**Background**

A chain of low-price shops wants a small folding storage crate for desks, shelves and bathrooms. It holds pens, cosmetics and other small things. The chain ships and stocks it folded, and customers put it away folded when it is empty. It expects to sell 300,000 a year.

**Goals**

- Open, it holds at least 0.5 litre.
- Folded, it is no more than 25 mm high.
- Open or folded, it takes up no more than 165 × 110 mm of shelf.
- A pile of 25 folded crates fits a shipping carton 480 mm deep inside.
- It carries 1.5 kg, standing or lifted with two hands.
- Open crates stack without sliding off one another.
- It opens and folds by hand. An open crate starts to fold at a push of 5 to 15 N on the top edge of a wall: no less, or a knock collapses it; no more, or a child can't fold it.
- It lasts 500 openings.

**Constraints**

- It is used indoors, in damp rooms, with wet things in it. Water must drain through the floor, and nothing may rust.
- It weighs no more than 65 g.
- It leaves the factory at €0.50 or less, so that it can sell for about €2.
- The maker moulds plastic housewares. Its tool budget covers plain two-part moulds only, without moving cores.
- Assembly is by hand and takes no more than 30 seconds a crate.

# The design

**What the hinges must bear**

The contents weigh 15 N. I design for 20 N, a third more. Two hands lift the crate by opposite walls, so each wall takes 10 N. A snatch may triple that to 30 N, or 15 N at each of a wall's two hinges. Damp rules out plain steel, and the assembly time rules out many small pieces.

**Four walls in two layers**

Two long walls that fold inward side by side cover nearly the whole floor, so the short walls need a layer of their own beneath. Hinges at one level would make the pairs collide. I put the short hinges 4.7 mm above the underside and the long ones at 14.2 mm.

Folded, the stack reads upward like this:

- the floor, up to 3.2 mm
- the short walls, up to 10.9 mm over their highest lugs
- the long walls' panels, from 11.2 to 17.2 mm
- the stops on the rails, up to 20.0 mm

Long walls that overlap could be taller, but they add another 6 mm layer. That makes 26 mm, over the limit, and the volume doesn't need it. With a base of 97 × 142 mm, each long wall reaches 42.8 mm from its axis and leaves a 5 mm gap between the pair. The open crate is 14.2 + 42.8 = 57 mm high. Inside, 84.2 × 129.6 × 53.8 mm gives about 0.59 litre, so I don't use the full footprint.

**Hinges without pins**

Loose pins would need holes along the hinge axis. A plain round hole there lies across the opening direction of a flat-moulded wall and calls for a moving core. Pins also add pieces to fit. Instead, the base carries eight moulded axles and each wall has two clips that press over them.

A long axle is 2.5 mm thick and a short one 2 mm, with bores 0.2 mm larger. A barb narrows each clip's mouth to 0.3 mm less than the axle. The mouth faces the wall's inner side, so on a standing wall the jaw lies under the axle and carries the base. The barb takes none of that load.

The short axle is the tightest point. Its free span is 14.4 mm, so with both ends held rigidly a 15 N snatch gives 15 × 14.4 / 12 = 18 N·mm, or 23 MPa on a 2 mm round. Polypropylene yields at about 24 MPa. The same snatch with the brief's 1.5 kg gives 17 MPa.

**Keeping the first walls up**

The long walls rise first and must stand alone while the user lifts the short ones. The jaw of each long clip clicks over a small cam on its axle, with about 0.12 mm of interference. Once the wall is up, the cam only fills the play, so the jaw isn't left bent to creep.

Lips on the wall meet a rib and two lugs on each rail and stop it upright. Their lever is short: 10 N at the top edge becomes 10 × 42.8 / 5.5 = 78 N at the stops. Taller stops would help, but they would add to the folded height. The stop is weak for the moment before the corners lock, so the rib and lugs must grow into the 5 mm left under the 25 mm limit, and the wall's lips and recesses must rise with them. Even all 5 mm would only lift the push at which the wall starts to yield from about 7 N to 7 × 10.5 / 5.5 = 13 N, and a hand may use 15 N to fold the crate, so the wall must also thicken beside its clips.

**Corners that lock**

A separate bolt at each corner would add four pieces. I cut a spring arm into each side of the short wall instead. It is 2.1 mm thick, 5.4 mm deep and 16 mm from root to catch. The catch overlaps a ramp on the long wall by 0.9 mm. Bending the arm that far strains it by 1.5 × 2.1 × 0.9 / 16² = 1.1 percent and takes about 3.3 N.

That side force would also push the long walls apart. A flange on each long wall therefore wraps the corner, and a rigid lug on the short wall enters a window in it and stands without play behind a 1.5 mm bar. The lug's sloped tip draws in a wall that leans out by about a millimetre. The flange also stops the short wall from going outward, and a boss beside it stops the long wall from falling inward. To fold the crate, the user pushes the short wall inward, and the sloped backs of the catches ride over the ramps.

**One plastic, three moulds**

All five pieces are polypropylene. It is cheap, doesn't mind water and bends repeatedly. General-purpose polystyrene is stiffer, but too brittle for clips that are forced open and arms that flex at every use.

At 300,000 crates a year, injection moulding is the clear process. Each wall is symmetrical about its middle, so one mould makes both long walls and another makes both short ones. At an estimated 20 seconds a cycle, 600,000 walls take about 3,300 hours in a single cavity.

Without moving cores, every undercut needs a way through for steel:

- The base has an opening under each axle.
- Each clip has a window over its barb.
- The bar in the flange is formed through the latch window above it.

Mass sets the sections. Two solid long walls, 6 mm thick, would weigh about 60 g by themselves. The panels are therefore 1.2 mm thick between ribs, with the top bands and rails cored out. Slots in the walls save more.

**Stacking open, piling folded**

The underside has a foot 1.5 mm deep, with sloped sides. It drops into the rim of an open crate with 0.4 mm of clearance a side, while the rails stand on the wall tops.

Twenty-five folded crates at 20 mm each would need 500 mm, too much for the carton. The rails are hollow from below, so the rib and lugs of one crate enter the next by 1.3 mm, and the foot rests on the folded walls. The pitch drops to 17.2 mm.

**Assembly**

No parts are bought. The base lies on its foot. Both short walls are laid in flat and pressed home, then both long walls over them. That makes eight clips, at an estimated 25 N each. The worker opens the crate, listens for four corners and folds it.

**Check against the brief**

- **Volume, 0.5 litre:** met, about 0.59.
- **Folded height, 25 mm:** met, 20.0; the higher stops may use what is left, but no more.
- **Footprint, 165 × 110 mm:** met. It is 145 × 97 folded and 147.4 × 97 open, over the corner lugs.
- **25 folded in 480 mm:** met, 24 × 17.2 + 20 = 433 mm, or at most 438 mm with the higher stops.
- **Mass, 65 g:** met, 55 g as drawn. The higher stops and the thicker wall may add 10 g at most.
- **1.5 kg:** to be tested. The short axles come out at 17 MPa in a snatch, but at more if their ends give: free to turn, they would reach 17 × 12 / 8 = 26 MPa, past yield. How far the ends give must be worked out before release, and the axles thickened if it brings them near 24 MPa. The short clips have a peak estimated at 21 MPa under my 30 N wall load. I expect the floor to sag 1 to 2 mm, and creep to add at least as much again in a stack left loaded for months.
- **Stacking:** met, by the 1.5 mm foot.
- **Folding push, 5 to 15 N:** not yet met by every crate, and to be tested. With the catches 40.6 mm and the top edge 52.3 mm above the hinge, the arms' 3.3 N on the catches' 51° backs gives 2 × 3.3 × 1.2 × 40.6 / 52.3 = 6 N without friction, and about 12 N dry, at a friction of 0.3. That is why the corner lugs have no play on their bars: 0.2 mm would leave 0.7 mm of the catches' 0.9 mm overlap, and 6 × 0.7 / 0.9 = 4.7 N, below the limit. More than 0.15 mm of slack from moulding, or of give in the corners, would still bring slippery catches below 5 N. Dry, the lugs also rub on their bars with about 3.7 N each, and 2 × 0.3 × 3.7 × 36.8 / 52.3 = 1.6 N more makes about 14 N. Lugs moulded 0.1 mm too tight would raise that to 14 × 1.0 / 0.9 = 15.6 N, above the limit. Mouldings of this size can vary by more than either figure, so the catches need a deeper overlap on longer, softer arms, where the same error changes the push less. These aren't drawn yet.
- **500 openings:** not yet met, as a firm finger can bend a lone long wall, and to be tested. If the long walls are gripped hard and the catches are dry, strain at the arm's root may reach about 3 percent.
- **Drainage and rust:** met, with 64 floor slots and no metal. On a flat shelf a closed rim round the foot would keep the water under the crate until it is lifted, so notches 3 mm wide and 1 mm high cross the rim and the lengthwise ribs at each of the 16 rows of slots. A film may still stay on the shelf. The ribs across the crate, which carry most of the floor's load, stay whole.
- **Plain moulds:** met, with no moving cores.
- **30 seconds of assembly:** to be tested.
- **€0.50:** not costed. One cheap plastic, three moulds, thin sections and no pins serve it, but plastic, machine time, moulds and assembly still have to be added up.

The main weakness is a long wall pushed outward before its corners lock. I expect it to start yielding beside the clips at about 7 N on its top edge, which a firm finger exceeds. The short stops, and so the low pack, are the cause.

The model that follows doesn't have the higher stops, the thicker wall, the longer arms or the deeper catches yet. They alter all three moulds and hold up their release, as do the short axles, so this comes first:

1. Size the higher stops and the thicker wall beside the clips, then push a lone long wall outward.
2. Size the longer arms and deeper catches, then measure the folding push, wet and dry.
3. Work out how far the short axles' ends give, and thicken the axles if they need it.

design.py (build123d, millimetres) builds the pieces and their assembly, and ends with product, the parts list, where each made piece names the folder of its shop programs. Its other words: bodies: what moves as one, the first standing still; joins: how the copies of a body hold; joints: a tree, each at 0 in the pose drawn; after: joints that move first; holds_by: the pair that keeps a setting, or hand, or load; stops: copies that meet at the end of a range; followers: pushed along until they touch; order: each copy with the way it comes from, and how far; show: about six seconds of the product at work; limbs: a latch, tab or flap that bends as part of its piece; carries: the load of its use; yearly: how many are made in a year; spec: the ratings, loads, sizes and flows of such a product.

FILE: design.py
"""Folding storage crate: a base, two long walls and two short walls, moulded in PP and snapped together."""

from math import radians, sqrt, tan

from build123d import *


# All mouldings
RIB, EDGE_R, INSIDE_R, SLOT_W, SLOT_PITCH = 0.9, 0.3, 0.5, 3, 6.9
WALL, BAND_WALL, DRAFT, RIB_DRAFT, SHUT_OFF = 1.2, 1.5, 0.5, 1, 3
PLAY, SIDE_PLAY, STACK_PLAY = 0.15, 0.2, 0.4
LAP = RIB / 2  # how far a feature reaches into the one that carries it

# Base
WIDTH, BASE_L, CORNER_R = 97, 142, 5
RAIL_X, RAIL_INNER_R, RAIL_OUTER_R = 42.1, 2, 0.8
STOP_X, RAIL_RIB_W, RAIL_RIB_L = 44, 2, 28
LUG_Y, LUG_W, LUG_L, LUG_R, LUG_CORNER_R = 66.7, 2.5, 5.5, 2, 0.4
END_RIB_Y, END_RIB_W, END_RIB_L = 69, 1.5, 27
FLOOR_SLOT_L, FLOOR_COLUMNS, FLOOR_GROUPS, FLOOR_ROWS, GROUP_PITCH = 16, (10.7, 30.7), 4, 4, 31.5
END_RAIL_Y, HOLLOW_R, LUG_H, LUG_CORE_W, LUG_CORE_L = 64.8, 3, 2.6, 1, 3
FOOT_H, FOOT_LEAD, FLOOR_RIB_H, NOTCH_H = 1.5, 10, 2, 1
LUG_X, FLOOR_TOP = STOP_X + LUG_W / 2, FLOOR_RIB_H + WALL

# Hinges: each knuckle clips over an axle of the base
LONG_X, LONG_R, LONG_KNUCKLE, LONG_GAP, LONG_PITCH, LONG_AXLE, LONG_WINDOW = 45.3, 3, 16, 17.5, 91, 2.5, 6.2
NECK_Y, KNUCKLE_R, SHORT_FROM = 2.9, 0.8, 17.3
SHORT_Y, SHORT_R, SHORT_KNUCKLE, SHORT_PITCH, SHORT_AXLE, SHORT_WINDOW = 67.5, 1.5, 14, 62, 2, 4.5
LONG_Z, SHORT_Z, RAIL_OVER_AXIS = 14.2, FLOOR_TOP + SHORT_R, 3.2
AXLE_PLAY, BARB, BARB_LEAD, HEEL_R, SHOULDER_H = 0.1, 0.4, 30, 1.6, 4
CAM_L, CAM_R, JAW_ROOM = 4, 0.85, 0.5
RAIL_TOP, END_RAIL_TOP, SADDLE = LONG_Z + RAIL_OVER_AXIS, SHORT_Z + RAIL_OVER_AXIS, LONG_Z - LONG_R - JAW_ROOM
LONG_FROM, LONG_TO = (LONG_PITCH - LONG_GAP) / 2, (LONG_PITCH + LONG_GAP) / 2
BOLSTER_TO, SHORT_TO = (SHORT_PITCH - SHORT_KNUCKLE) / 2 - SIDE_PLAY, (SHORT_PITCH + SHORT_KNUCKLE) / 2 + SIDE_PLAY
END_WALL_Y = BASE_L / 2 - RIB
SHORT_BACK = END_WALL_Y - PLAY - SHORT_Y
FOOT_W, FOOT_L = 2 * (LONG_X - LONG_R - STACK_PLAY), 2 * (SHORT_Y - SHORT_R - STACK_PLAY)

# Long wall. Each wall has its hinge axis along X, its top toward +Y and its outer face up.
LENGTH, LONG_TOP, LONG_EDGE, LONG_BAND = 145, 42.8, 4.4, 5
RECESS_L, STEP_X, STEP_Y = 30, 62.3, 6.4
POST_X, WINDOW_X, WINDOW_Y0, WINDOW_Y1 = 58.8, 66.6, 21.3, 33.3
WINDOW_Y = (WINDOW_Y0 + WINDOW_Y1) / 2
LONG_SLOTS, LONG_SLOT_L, LONG_SLOT_Y = 16, 28, 22.4
BUMP_X, BUMP_R = 58.7, 1.1
SUNK_Y, SUNK_W, PEEP_L, PEEP_W, PEEP_PITCH = 37.9, 3.7, 1.2, 1, 2.5
POST_R, FLANGE_T, FLANGE_REACH, FLANGE_PLAY, BAR_W, BAR_L, BUMP_T = 4.5, 1, 9.7, 0.1, 1.5, 11, 1
BOSS_H, RAMP_L, RAMP_LAND, RAMP_BACK = 1.5, 4.5, 0.5, 0.3
FLANGE_X, BAR_TOP, LIP_T = LENGTH / 2 - FLANGE_T, BAR_W - LONG_R - FLANGE_REACH, STOP_X - LONG_X + LONG_R

# Short wall
SHORT_TOP, SHORT_EDGE, SHORT_SILL, SHORT_BAND = 52.3, 5.2, 1.1, 4.5
HAND_HALF, HAND_Y, HAND_SLANT_X, HAND_SLANT_Y, HAND_R = 27.7, 32, 4.8, 6.9, 1.2
SHORT_SLOTS, SHORT_SLOT_L, SHORT_SLOT_Y = 10, 21, 19
SHORT_HALF, SHORT_FACE = 40.5, FLANGE_X - FLANGE_PLAY - SHORT_Y
TIE_X, TIE_T, TIE_H, TIE_PLAY = LONG_X + BAR_TOP, 1.7, 2.3, 0.5
TIE_L, TIE_LEAD_W, TIE_LEAD_H = 9.5, 1.1, 0.9
ARM_T, ARM_R, ARM_ROOT, ARM_TIP = 2.1, 1.1, 24.5, WINDOW_Y1 + LONG_Z - SHORT_Z
CATCH_H, CATCH_L, CATCH_Z, CATCH_BACK, CATCH_LAND, CATCH_LEAD = 1.2, 3.5, -0.3, 1.1, 0.4, 3

LONG_HINGES = [Pos(side * LONG_X, 0, LONG_Z) * Rot(Z=side * 90) for side in (1, -1)]
SHORT_HINGES = [Pos(0, side * SHORT_Y, SHORT_Z) * Rot(Z=90 + side * 90) for side in (1, -1)]
LONG_SEATS = [hinge * Pos(side * LONG_PITCH / 2, 0) for hinge in LONG_HINGES for side in (1, -1)]
SHORT_SEATS = [hinge * Pos(side * SHORT_PITCH / 2, 0) for hinge in SHORT_HINGES for side in (1, -1)]


def upward(z):
    return Plane.XY.offset(z)


def downward(z):
    return Plane((0, 0, z), x_dir=(-1, 0, 0), z_dir=(0, 0, -1))


def across(half, y0, y1, mode=Mode.ADD):
    """A rectangle centred on the Y axis."""
    with Locations((0, (y0 + y1) / 2)):
        Rectangle(2 * half, y1 - y0, mode=mode)


def pair(x0, x1, y0, y1, mode=Mode.ADD):
    """A rectangle and its twin on the other side of the Y axis."""
    with Locations((0, (y0 + y1) / 2)), GridLocations(x0 + x1, 0, 2, 1):
        Rectangle(x1 - x0, y1 - y0, mode=mode)


def four(x0, x1, y0, y1, mode=Mode.ADD):
    """A rectangle in each quarter."""
    with GridLocations(x0 + x1, y0 + y1, 2, 2):
        Rectangle(x1 - x0, y1 - y0, mode=mode)


def ridges(y, length, *profile):
    """A ridge along Y with this XZ profile, centred at y, and its twin."""
    with BuildPart() as part:
        with BuildSketch(Plane.XZ.offset(-y)):
            Polygon(*profile, align=None)
        extrude(amount=length / 2, both=True)
        mirror(about=Plane.YZ)
    return part.part


def barb_depth(axle):
    """How far under the axis the barb's ledge lies: its edge is on the bore."""
    return sqrt((axle / 2 + AXLE_PLAY) ** 2 - (axle / 2 - BARB) ** 2)


def knuckle(length, axle, window, back, inner, edge, back_r, heel_r):
    """A clip on a neck of three ribs, open toward the wall's inner face. Its jaw springs aside to let the axle past the barb.
    On a standing wall the jaw carries the base, and the closed back takes a push inward."""
    bore, tip, ledge = axle / 2 + AXLE_PLAY, axle / 2 - BARB, barb_depth(axle)
    with BuildPart() as part:
        with BuildSketch() as plan:
            across(length / 2, -back, edge + LAP)
            fillet(plan.vertices().group_by(Axis.Y)[0], KNUCKLE_R)
        extrude(amount=back, taper=DRAFT)
        mirror(about=Plane.XY)
        with BuildSketch(Plane.YZ) as profile:
            Polygon((-back, -inner), (edge + LAP, -inner), (edge + LAP, back), (-back, back), align=None)
            heel, corner = profile.vertices().group_by(Axis.X)[0].sort_by(Axis.Y)
            fillet(heel, heel_r)
            fillet(profile.vertices().sort_by_distance(corner)[0], back_r)
            Circle(bore, mode=Mode.SUBTRACT)
            across(bore, -inner, 0, Mode.SUBTRACT)
        extrude(amount=length, both=True, mode=Mode.INTERSECT)

        # The barb is formed through the window over it
        with BuildSketch():
            Rectangle(window, 2 * bore)
        extrude(amount=back, taper=-SHUT_OFF, mode=Mode.SUBTRACT)
        with BuildSketch(Plane.YZ):
            lead = (inner - ledge - EDGE_R) * tan(radians(BARB_LEAD))
            Polygon((tip, -ledge), (tip, -ledge - EDGE_R), (tip + lead, -inner), (NECK_Y, -inner), (NECK_Y, -ledge), align=None)
        extrude(amount=window / 2 - LAP, both=True)
        with BuildSketch(downward(back)) as neck:
            pair(WALL / 2, length / 2 - WALL, NECK_Y, edge)
            fillet(neck.vertices(), EDGE_R)
        extrude(amount=back + inner - WALL, taper=DRAFT, mode=Mode.SUBTRACT)
    return part.part


def long_axle():
    """An axle between two shoulders. The knuckle's jaw clicks over its cam, which keeps the wall up and then only fills the play."""
    with BuildPart() as part:
        Cylinder(LONG_AXLE / 2, LONG_GAP + 2 * LAP, rotation=(0, 90, 0))
        with BuildSketch():
            pair(LONG_KNUCKLE / 2 + SIDE_PLAY, LONG_GAP / 2 + LAP, -LONG_AXLE / 2, LONG_AXLE / 2)
        extrude(amount=SHOULDER_H / 2, both=True)
        with BuildSketch(Plane.YZ) as cam:
            Rectangle(LONG_AXLE / 2, LONG_AXLE / 2 + 2 * AXLE_PLAY, align=Align.MAX)
            fillet(cam.vertices().sort_by_distance((0, 0, 0))[-1], CAM_R)
        extrude(amount=CAM_L / 2, both=True)
    return part.part


def base_hollows():
    """All that is open from below: the rails, the openings under the axles, the cells between the floor's ribs and the slots."""
    side_rail, end_rail = (RAIL_X + WALL, WIDTH / 2 - WALL), (END_RAIL_Y + WALL, BASE_L / 2 - WALL)
    with BuildPart() as part:
        with BuildSketch(upward(FOOT_H)):
            four(RIB / 2, SHORT_FROM - WALL, *end_rail)
            four(SHORT_TO + WALL, RAIL_X, *end_rail)
        extrude(amount=END_RAIL_TOP - WALL - FOOT_H, taper=DRAFT)
        fillet(part.edges().group_by(Axis.Z)[-1], INSIDE_R)

        # The side rails take the rib and the lugs of a folded crate below, between two webs and in their corners
        with BuildSketch(upward(FOOT_H)):
            web = RAIL_RIB_L / 2 + STACK_PLAY
            pair(*side_rail, -web, web)
            four(*side_rail, web + RIB, LONG_FROM - BAND_WALL)
            four(*side_rail, LONG_TO + BAND_WALL, BASE_L / 2)
            RectangleRounded(WIDTH - 2 * WALL, BASE_L - 2 * WALL, HOLLOW_R, mode=Mode.INTERSECT)
        extrude(amount=RAIL_TOP - WALL - FOOT_H, taper=DRAFT)
        fillet(part.edges().group_by(Axis.Z)[-1], INSIDE_R)
        with BuildSketch(upward(RAIL_TOP - WALL)), GridLocations(2 * LUG_X, 2 * LUG_Y - LUG_CORE_W, 2, 2):
            Rectangle(LUG_CORE_W, LUG_CORE_L)
        extrude(amount=LUG_H, taper=RIB_DRAFT)

        # Openings under the axles; a slit beside each bolster, and its core
        with BuildSketch(upward(FOOT_H)):
            four(*side_rail, LONG_FROM - PLAY, LONG_TO + PLAY)
        extrude(amount=SADDLE - FOOT_H, taper=DRAFT)
        with BuildSketch(upward(FOOT_H)):
            four(BOLSTER_TO, SHORT_TO, SHORT_Y - SHORT_R - PLAY, END_WALL_Y)
            four(SHORT_FROM, SHORT_TO, SHORT_Y + SHORT_R, END_WALL_Y)
        extrude(amount=FLOOR_TOP - FOOT_H)
        with BuildSketch(upward(FOOT_H)):
            four(SHORT_FROM, BOLSTER_TO - BAND_WALL, SHORT_Y - WALL / 2, SHORT_Y + WALL / 2)
        extrude(amount=SHORT_Z - FOOT_H, taper=RIB_DRAFT)

        # Cells and slots of the floor
        with BuildPart() as floor:
            with BuildSketch():
                RectangleRounded(FOOT_W - 2 * WALL, FOOT_L - 2 * WALL, WALL)
                with GridLocations(sum(FLOOR_COLUMNS) / 2, 0, 3, 1):
                    Rectangle(RIB, FOOT_L, mode=Mode.SUBTRACT)
                with GridLocations(0, GROUP_PITCH, 1, FLOOR_GROUPS - 1):
                    Rectangle(FOOT_W, RIB, mode=Mode.SUBTRACT)
                with GridLocations(0, GROUP_PITCH, 1, FLOOR_GROUPS), GridLocations(0, SLOT_PITCH, 1, FLOOR_ROWS - 1):
                    Rectangle(FOOT_W, RIB, mode=Mode.SUBTRACT)
            extrude(amount=FLOOR_RIB_H, taper=RIB_DRAFT)
            fillet(floor.edges().group_by(Axis.Z)[-1], EDGE_R)
            with BuildSketch(upward(FLOOR_RIB_H)), Locations(*[(side * x, 0) for x in FLOOR_COLUMNS for side in (1, -1)]):
                with GridLocations(0, GROUP_PITCH, 1, FLOOR_GROUPS), GridLocations(0, SLOT_PITCH, 1, FLOOR_ROWS):
                    SlotOverall(FLOOR_SLOT_L, SLOT_W)
            extrude(amount=WALL, taper=RIB_DRAFT)

        # Notches across the foot's rim and long ribs let the water out
        with BuildSketch():
            with GridLocations(0, GROUP_PITCH, 1, FLOOR_GROUPS), GridLocations(0, SLOT_PITCH, 1, FLOOR_ROWS):
                Rectangle(WIDTH, SLOT_W)
        extrude(amount=NOTCH_H, taper=RIB_DRAFT)
    return part.part


def make_base():
    with BuildPart() as base:
        # High side rails, low end rails and the floor
        with BuildSketch(upward(FOOT_H)):
            RectangleRounded(WIDTH, BASE_L, CORNER_R)
            Rectangle(2 * RAIL_X, BASE_L, mode=Mode.SUBTRACT)
        extrude(amount=RAIL_TOP - FOOT_H, taper=DRAFT)
        fillet(base.edges().filter_by(Axis.Y).group_by(Axis.Z)[-1].sort_by_distance((0, 0, 0))[:2], RAIL_INNER_R)
        fillet(base.edges().group_by(Axis.Z)[-1].filter_by(lambda e: abs(e.center().X) > LONG_X), RAIL_OUTER_R)
        with BuildPart() as end_rails:
            with BuildSketch(upward(FOOT_H)):
                Rectangle(WIDTH - 2 * CORNER_R, BASE_L)
                Rectangle(WIDTH, 2 * END_RAIL_Y, mode=Mode.SUBTRACT)
            extrude(amount=END_RAIL_TOP - FOOT_H, taper=DRAFT)
            fillet(end_rails.edges().filter_by(Axis.X).group_by(Axis.Z)[-1], INSIDE_R)
        with BuildSketch(upward(FOOT_H)):
            Rectangle(2 * LONG_X, 2 * SHORT_Y)
        extrude(amount=FLOOR_TOP - FOOT_H)
        fillet(base.faces().filter_by(Plane.XY).sort_by(Axis.Z)[1].edges(), INSIDE_R)

        # Rib and lugs on the side rails stop a raised long wall; the folded ones rest on the rib of each end rail
        with BuildPart() as lugs:
            with BuildSketch(upward(RAIL_TOP - LAP)):
                pair(STOP_X, STOP_X + RAIL_RIB_W, -RAIL_RIB_L / 2, RAIL_RIB_L / 2)
                with GridLocations(2 * LUG_X, 2 * LUG_Y, 2, 2):
                    Rectangle(LUG_W, LUG_L)
            extrude(amount=LAP + LUG_H, taper=DRAFT)
            corners = lugs.edges().group_by(Axis.Z)[1].sort_by_distance((0, 0, 0))
            fillet(corners[:-4], LUG_CORNER_R)
            fillet(corners[-4:], LUG_R)
            fillet(lugs.edges().group_by(Axis.Z)[-1], EDGE_R)
        with BuildSketch(upward(END_RAIL_TOP)), GridLocations(0, 2 * END_RIB_Y, 1, 2):
            RectangleRounded(END_RIB_L, END_RIB_W, INSIDE_R)
        extrude(amount=LONG_Z - LONG_R - BOSS_H - END_RAIL_TOP, taper=DRAFT)
        fillet(base.edges(Select.LAST).group_by(Axis.Z)[-1], EDGE_R)

        # Hinge gaps; in each short one a round bolster carries the axle's inner end
        with BuildSketch(downward(RAIL_TOP)):
            four(RAIL_X - WALL, WIDTH / 2 + WALL, LONG_FROM, LONG_TO)
        extrude(amount=RAIL_TOP - SADDLE, taper=DRAFT, mode=Mode.SUBTRACT)
        fillet(base.edges(Select.LAST).filter_by(Axis.X).group_by(Axis.Z)[-1], EDGE_R)
        with BuildSketch(upward(FLOOR_TOP)):
            four(SHORT_FROM, SHORT_TO, END_RAIL_Y - RIB, END_WALL_Y)
        extrude(amount=END_RAIL_TOP - FLOOR_TOP, taper=-DRAFT, mode=Mode.SUBTRACT)
        with BuildPart() as bolsters:
            with BuildSketch(Plane.YZ.offset(BOLSTER_TO)), Locations((SHORT_Y, SHORT_Z), (-SHORT_Y, SHORT_Z)):
                Circle(SHORT_R)
                Rectangle(2 * SHORT_R, SHORT_R, align=(Align.CENTER, Align.MAX))
            extrude(amount=SHORT_FROM - LAP - BOLSTER_TO)
            mirror(about=Plane.YZ)

        # Foot, sloped to drop into the rim of an open crate; hollows, ribs and slots
        with BuildSketch(downward(FOOT_H)):
            RectangleRounded(FOOT_W, FOOT_L, 2 * WALL)
        extrude(amount=FOOT_H, taper=FOOT_LEAD)
        add(base_hollows(), mode=Mode.SUBTRACT)

        # Axles
        axle = long_axle()
        with Locations(*LONG_SEATS):
            add(axle)
        with Locations(*SHORT_SEATS):
            Cylinder(SHORT_AXLE / 2, SHORT_TO - BOLSTER_TO + 2 * LAP, rotation=(0, 90, 0))
    return base.part

def make_long_wall():
    end, inner, depth = LENGTH / 2, -LONG_R, 2 * LONG_R - WALL
    with BuildPart() as wall:
        # Panel with its recess, stepped and rounded ends, and the bumps that bear on the rail under load
        with BuildSketch(upward(inner)) as outline:
            across(end, LONG_EDGE, LONG_TOP)
            across(RECESS_L / 2, 0, STEP_Y, Mode.SUBTRACT)
            pair(STEP_X, end, 0, STEP_Y, Mode.SUBTRACT)
            fillet(outline.vertices(), INSIDE_R)
        extrude(amount=2 * LONG_R, taper=DRAFT)
        with BuildSketch(Plane.XZ) as profile:
            across(end + PLAY, inner, LONG_R + PLAY)
            fillet(profile.vertices().group_by(Axis.Y)[-1], POST_R)
        extrude(amount=-LONG_TOP, mode=Mode.INTERSECT)
        with BuildSketch(downward(LONG_R)), Locations((0, LONG_EDGE)), GridLocations(2 * BUMP_X, 0, 2, 1):
            Circle(BUMP_R)
        extrude(amount=BUMP_T)

        # A cone backs each bump and clears the rail's corner
        with Locations((0, LONG_EDGE, LONG_R - BUMP_T)), GridLocations(2 * BUMP_X, 0, 2, 1):
            Cone(EDGE_R, BUMP_R, LONG_R - BUMP_T, align=(Align.CENTER, Align.CENTER, Align.MAX))

        # Field and the cells of the posts, between ribs
        with BuildPart(mode=Mode.SUBTRACT) as pockets:
            with BuildSketch(downward(LONG_R)) as cells:
                across(POST_X, LONG_EDGE + WALL, LONG_TOP - LONG_BAND)
                across(RECESS_L / 2 + WALL, 0, STEP_Y + WALL, Mode.SUBTRACT)
                pair(POST_X + RIB, end + WALL, LONG_EDGE + WALL, LONG_TOP - RIB)
                pair(STEP_X - WALL, LENGTH, 0, STEP_Y + WALL, Mode.SUBTRACT)
                for y in (WINDOW_Y0 - RIB, WINDOW_Y1):
                    pair(POST_X, LENGTH, y, y + RIB, Mode.SUBTRACT)
                pair(WINDOW_X - RIB, WINDOW_X, WINDOW_Y0, LONG_TOP, Mode.SUBTRACT)
                fillet(cells.vertices(), INSIDE_R)
            extrude(amount=depth, taper=DRAFT)
            fillet(pockets.edges().group_by(Axis.Z)[0], EDGE_R)
        fillet(wall.faces().sort_by(Axis.Z)[-1].edges(), EDGE_R)

        # Lips at the bottom of the recess and the steps meet the rail's rib and lugs, and stop the wall upright
        with BuildSketch(upward(inner)):
            across(RECESS_L / 2 + LAP, LONG_EDGE, STEP_Y + LAP)
            pair(STEP_X - LAP, LUG_Y + LUG_L / 2, LONG_EDGE, STEP_Y + LAP)
        extrude(amount=LIP_T)

        # Slots
        with BuildSketch(downward(inner + WALL)), Locations((0, LONG_SLOT_Y)), GridLocations(SLOT_PITCH, 0, LONG_SLOTS, 1):
            SlotOverall(LONG_SLOT_L, SLOT_W, rotation=90)
        extrude(amount=WALL, mode=Mode.SUBTRACT)
        fillet(wall.edges(Select.LAST).group_by(Axis.Z)[-1], EDGE_R)

        # Top band cored from the inside
        with BuildSketch(upward(inner)), Locations((0, LONG_TOP - LONG_BAND / 2)):
            SlotOverall(2 * POST_X, LONG_BAND - 2 * BAND_WALL)
        extrude(amount=2 * LONG_R - BAND_WALL, taper=DRAFT, mode=Mode.SUBTRACT)
        fillet(wall.edges(Select.LAST).group_by(Axis.Z)[-1], INSIDE_R)

        # Corner flanges, bosses that bear on the short walls, and ramps for their catches
        with BuildSketch(downward(inner)), Locations((0, (STEP_Y + LONG_TOP) / 2)), GridLocations(LENGTH - FLANGE_T, 0, 2, 1):
            SlotOverall(LONG_TOP - STEP_Y, FLANGE_T, rotation=90)
        extrude(amount=FLANGE_REACH, taper=DRAFT)
        crest, boss_x, ramp_x = inner - BOSS_H, WINDOW_X - RIB, WINDOW_X - RAMP_BACK
        add(ridges(SUNK_Y, SUNK_W + 2 * WALL, (boss_x - BOSS_H, inner), (boss_x, crest), (FLANGE_X + LAP, crest), (FLANGE_X + LAP, inner)))
        add(ridges(WINDOW_Y1 - TIE_PLAY - CATCH_L / 2, CATCH_L + 2 * TIE_PLAY,
                   (WINDOW_X - RAMP_L, inner), (ramp_x - RAMP_LAND, crest), (ramp_x, crest), (WINDOW_X, inner)))

        # Latch windows down to their bars, sunk pockets and their small openings
        with BuildSketch(downward(LONG_R)) as windows:
            pair(WINDOW_X, end + WALL, WINDOW_Y0, WINDOW_Y1)
            fillet(windows.vertices(), INSIDE_R)
        extrude(amount=2 * LONG_R, taper=DRAFT, mode=Mode.SUBTRACT)
        with BuildSketch(upward(BAR_TOP)):
            pair(FLANGE_X - WALL, end + WALL, WINDOW_Y - BAR_L / 2, WINDOW_Y + BAR_L / 2)
        extrude(amount=inner - BAR_TOP, taper=-SHUT_OFF, mode=Mode.SUBTRACT)
        with BuildSketch(downward(inner + WALL)):
            pair(WINDOW_X + LAP, FLANGE_X, SUNK_Y - SUNK_W / 2, SUNK_Y + SUNK_W / 2)
        extrude(amount=BOSS_H, mode=Mode.SUBTRACT)
        with BuildSketch(upward(crest)), Locations((0, SUNK_Y)), GridLocations(2 * FLANGE_X - PEEP_W, PEEP_PITCH, 2, 2):
            RectangleRounded(PEEP_W, PEEP_L, EDGE_R)
        extrude(amount=WALL, mode=Mode.SUBTRACT)

        # Knuckles
        clip = knuckle(LONG_KNUCKLE, LONG_AXLE, LONG_WINDOW, LONG_R, LONG_R, LONG_EDGE, EDGE_R, HEEL_R)
        with GridLocations(LONG_PITCH, 0, 2, 1):
            add(clip)
    return wall.part

def make_short_wall():
    inner, thick, band, relief = -SHORT_R, SHORT_R + SHORT_FACE, SHORT_TOP - SHORT_BAND, TIE_X + TIE_T
    with BuildSketch() as hand:
        across(HAND_HALF, HAND_Y + HAND_SLANT_Y, band)
        Polygon((-HAND_HALF, HAND_Y + HAND_SLANT_Y), (HAND_SLANT_X - HAND_HALF, HAND_Y),
                (HAND_HALF - HAND_SLANT_X, HAND_Y), (HAND_HALF, HAND_Y + HAND_SLANT_Y), align=None)
        fillet(hand.vertices(), HAND_R)
    with BuildPart() as wall:
        # Panel and hand opening; a spring arm is cut free at each side
        with BuildSketch(upward(inner)) as outline:
            across(SHORT_HALF, SHORT_EDGE, SHORT_TOP)
            pair(relief, SHORT_HALF - ARM_T, ARM_ROOT, ARM_TIP, Mode.SUBTRACT)
            pair(relief, SHORT_HALF, ARM_TIP, ARM_TIP + WALL, Mode.SUBTRACT)
            fillet(outline.vertices().filter_by(lambda v: abs(v.Y - ARM_ROOT) > LAP), INSIDE_R)
            fillet(outline.vertices().filter_by(lambda v: abs(v.Y - ARM_ROOT) < LAP), ARM_R)
        extrude(amount=thick, taper=DRAFT)
        with BuildSketch(downward(SHORT_FACE)):
            add(hand.sketch)
        extrude(amount=thick, taper=DRAFT, mode=Mode.SUBTRACT)

        # Field and the cells of the posts; a rim stays round the hand opening
        with BuildPart(mode=Mode.SUBTRACT) as pockets:
            with BuildSketch(downward(SHORT_FACE)) as cells:
                across(TIE_X, SHORT_EDGE + SHORT_SILL, band)
                offset(hand.sketch, RIB, mode=Mode.SUBTRACT)
                across(HAND_HALF + RIB, band - HAND_R, band, Mode.SUBTRACT)
                pair(relief, SHORT_HALF - RIB, SHORT_EDGE + SHORT_SILL, ARM_ROOT - TIE_T)
                pair(relief, SHORT_HALF - RIB, ARM_TIP + WALL + RIB, SHORT_TOP - RIB)
                fillet(cells.vertices().filter_by(lambda v: abs(v.X) > TIE_X - LAP or v.Y > band - LAP), INSIDE_R)
            extrude(amount=thick - WALL, taper=DRAFT)
            fillet(pockets.edges().group_by(Axis.Z)[0], EDGE_R)
        fillet(wall.faces().sort_by(Axis.Z)[-1].edges(), EDGE_R)

        # Slots
        with BuildSketch(downward(inner + WALL)), Locations((0, SHORT_SLOT_Y)), GridLocations(SLOT_PITCH, 0, SHORT_SLOTS, 1):
            SlotOverall(SHORT_SLOT_L, SLOT_W, rotation=90)
        extrude(amount=WALL, mode=Mode.SUBTRACT)
        fillet(wall.edges(Select.LAST).group_by(Axis.Z)[-1], EDGE_R)

        # Top band cored from the inside
        with BuildSketch(upward(inner)), Locations((0, SHORT_TOP - SHORT_BAND / 2)):
            SlotOverall(2 * TIE_X, SHORT_BAND - 2 * WALL)
        extrude(amount=thick - WALL, taper=DRAFT, mode=Mode.SUBTRACT)
        fillet(wall.edges(Select.LAST).group_by(Axis.Z)[-1], INSIDE_R)

        # Catches on the arms
        tip, root = SHORT_HALF + CATCH_H, SHORT_HALF - PLAY
        add(ridges(ARM_TIP - TIE_PLAY - CATCH_L / 2, CATCH_L,
                   (root, CATCH_Z - CATCH_BACK), (tip, CATCH_Z), (tip, CATCH_Z + CATCH_LAND), (root, CATCH_Z + CATCH_LEAD)))

        # Tie lugs: their slopes draw the long walls in by their bars before the catches click
        top = SHORT_FACE + TIE_H
        add(ridges(WINDOW_Y + LONG_Z - SHORT_Z, TIE_L, (TIE_X, SHORT_FACE - LAP), (relief, SHORT_FACE - LAP),
                   (relief, top), (TIE_X + TIE_LEAD_W, top), (TIE_X, top - TIE_LEAD_H)))
        fillet(wall.edges().group_by(Axis.Z)[-1], SIDE_PLAY)

        # Knuckles: their round backs stand against the base's end walls
        clip = knuckle(SHORT_KNUCKLE, SHORT_AXLE, SHORT_WINDOW, SHORT_BACK, SHORT_R, SHORT_EDGE, SHORT_BACK, EDGE_R)
        with GridLocations(SHORT_PITCH, 0, 2, 1):
            add(clip)
    return wall.part


if __name__ == "__main__":
    base, long_wall, short_wall = make_base(), make_long_wall(), make_short_wall()
    assembly = Compound(children=[
        Location() * base,  # Base-1
        *[hinge * long_wall for hinge in LONG_HINGES],  # Long wall
        *[hinge * short_wall for hinge in SHORT_HINGES],  # Short wall
    ])

RED = "#f5081f plastic"
WALLS = {"right wall": "Long wall-1", "left wall": "Long wall-2", "back wall": "Short wall-1", "front wall": "Short wall-2"}
LONG_UP, SHORT_UP = {"right wall": 90, "left wall": 90}, {"back wall": 90, "front wall": 90}
ARM_X, ARM_FREE = SHORT_HALF - ARM_T / 2, ARM_ROOT + ARM_R
# Name, signs of x and y, short wall and long wall of each corner
CORNERS = [("back right", 1, 1, 1, 1), ("back left", -1, 1, 1, 2), ("front right", 1, -1, 2, 1), ("front left", -1, -1, 2, 2)]

product = {
    "name": "Folding storage crate",
    "yearly": 300000,
    "pieces": {
        "Base": {"folder": "base", "material": "PP", "finish": RED},
        "Long wall": {"folder": "long_wall", "material": "PP", "finish": RED},
        "Short wall": {"folder": "short_wall", "material": "PP", "finish": RED},
    },
    "bodies": {"base": ["Base-1"], "right": ["Long wall-1"], "left": ["Long wall-2"], "back": ["Short wall-1"], "front": ["Short wall-2"]},
    # The knuckles snap over their axles and then turn there; the walls are not fast to the base
    "joins": [[wall, "Base-1", "snap"] for wall in WALLS.values()],
    "joints": [
        # The cams on its axles keep a raised long wall up; the latched short walls then lock it both ways
        {"name": "right wall", "type": "hinge", "on": "base", "moves": "right", "at": [LONG_X, 0, LONG_Z], "axis": [0, 1, 0],
         "range": [0, 90], "holds_by": ["Long wall-1", "Base-1"]},
        {"name": "left wall", "type": "hinge", "on": "base", "moves": "left", "at": [-LONG_X, 0, LONG_Z], "axis": [0, -1, 0],
         "range": [0, 90], "holds_by": ["Long wall-2", "Base-1"]},
        # A short wall catches on both long walls and stops at both flanges; it holds only upright
        {"name": "back wall", "type": "hinge", "on": "base", "moves": "back", "at": [0, SHORT_Y, SHORT_Z], "axis": [-1, 0, 0],
         "range": [0, 90], "after": LONG_UP, "holds_by": ["Short wall-1", "Long wall-1"]},
        {"name": "front wall", "type": "hinge", "on": "base", "moves": "front", "at": [0, -SHORT_Y, SHORT_Z], "axis": [1, 0, 0],
         "range": [0, 90], "after": LONG_UP, "holds_by": ["Short wall-2", "Long wall-1"]},
    ],
    "stops": [
        *[{"joint": joint, "at": 0, "between": [wall, "Base-1"]} for joint, wall in WALLS.items()],
        *[{"joint": joint, "at": 90, "between": [WALLS[joint], "Base-1"]} for joint in LONG_UP],
        *[{"joint": joint, "at": 90, "between": [WALLS[joint], "Long wall-1"]} for joint in SHORT_UP],
    ],
    "limbs": [
        *[{"name": f"{corner} latch", "of": f"Short wall-{short}",
           "box": [[-x * y * ARM_X - ARM_T - LAP, ARM_FREE, -SHORT_R - LAP], [-x * y * ARM_X + ARM_T + LAP, ARM_TIP + LAP, SHORT_FACE + LAP]],
           "at": [x * ARM_X, y * (SHORT_Y - ARM_FREE), SHORT_Z], "axis": [0, 0, -x * y], "range": [0, 4.7]}
          for corner, x, y, short, _ in CORNERS],
        *[{"name": f"{corner} jaw", "of": f"Long wall-{long}",
           "box": [[x * y * LONG_PITCH / 2 - LONG_GAP / 2, -LONG_R - LAP, -LONG_R - LAP], [x * y * LONG_PITCH / 2 + LONG_GAP / 2, 0, LONG_R + LAP]],
           "at": [x * LONG_X, y * LONG_PITCH / 2, LONG_Z + (LONG_R + LONG_AXLE / 2 + AXLE_PLAY) / 2], "axis": [0, -x, 0], "range": [0, 6.5]}
          for corner, x, y, _, long in CORNERS],
    ],
    "followers": [
        {"joint": f"{corner} {limb}", "between": [f"{corner} {limb}", other], "toward": -1}
        for corner, _, _, _, long in CORNERS for limb, other in (("latch", f"Long wall-{long}"), ("jaw", "Base-1"))
    ],
    "carries": [{"on": ["Base-1"], "newtons": 20}],
    "order": [
        {"put": ["Base-1"]},
        {"put": ["Short wall-1", "Short wall-2"], "from": [0, 0, 1], "travel": 25},
        {"put": ["Long wall-1", "Long wall-2"], "from": [0, 0, 1], "travel": 25},
    ],
    "show": [
        {"move": LONG_UP, "seconds": 1.5},
        {"move": SHORT_UP, "seconds": 1.5},
        {"move": SHORT_UP, "seconds": 1},
        {"move": dict.fromkeys(SHORT_UP, 0), "seconds": 1},
        {"move": dict.fromkeys(LONG_UP, 0), "seconds": 1},
    ],
    "spec": {
        "size": [WIDTH, LENGTH, RAIL_TOP + LUG_H],
        "grams": 55,
        "loads": [{"on": "Long wall-1", "newtons": 30, "way": [-1, 0, 0]}, {"on": "Short wall-1", "newtons": 30, "way": [0, -1, 0]}],
    },
}
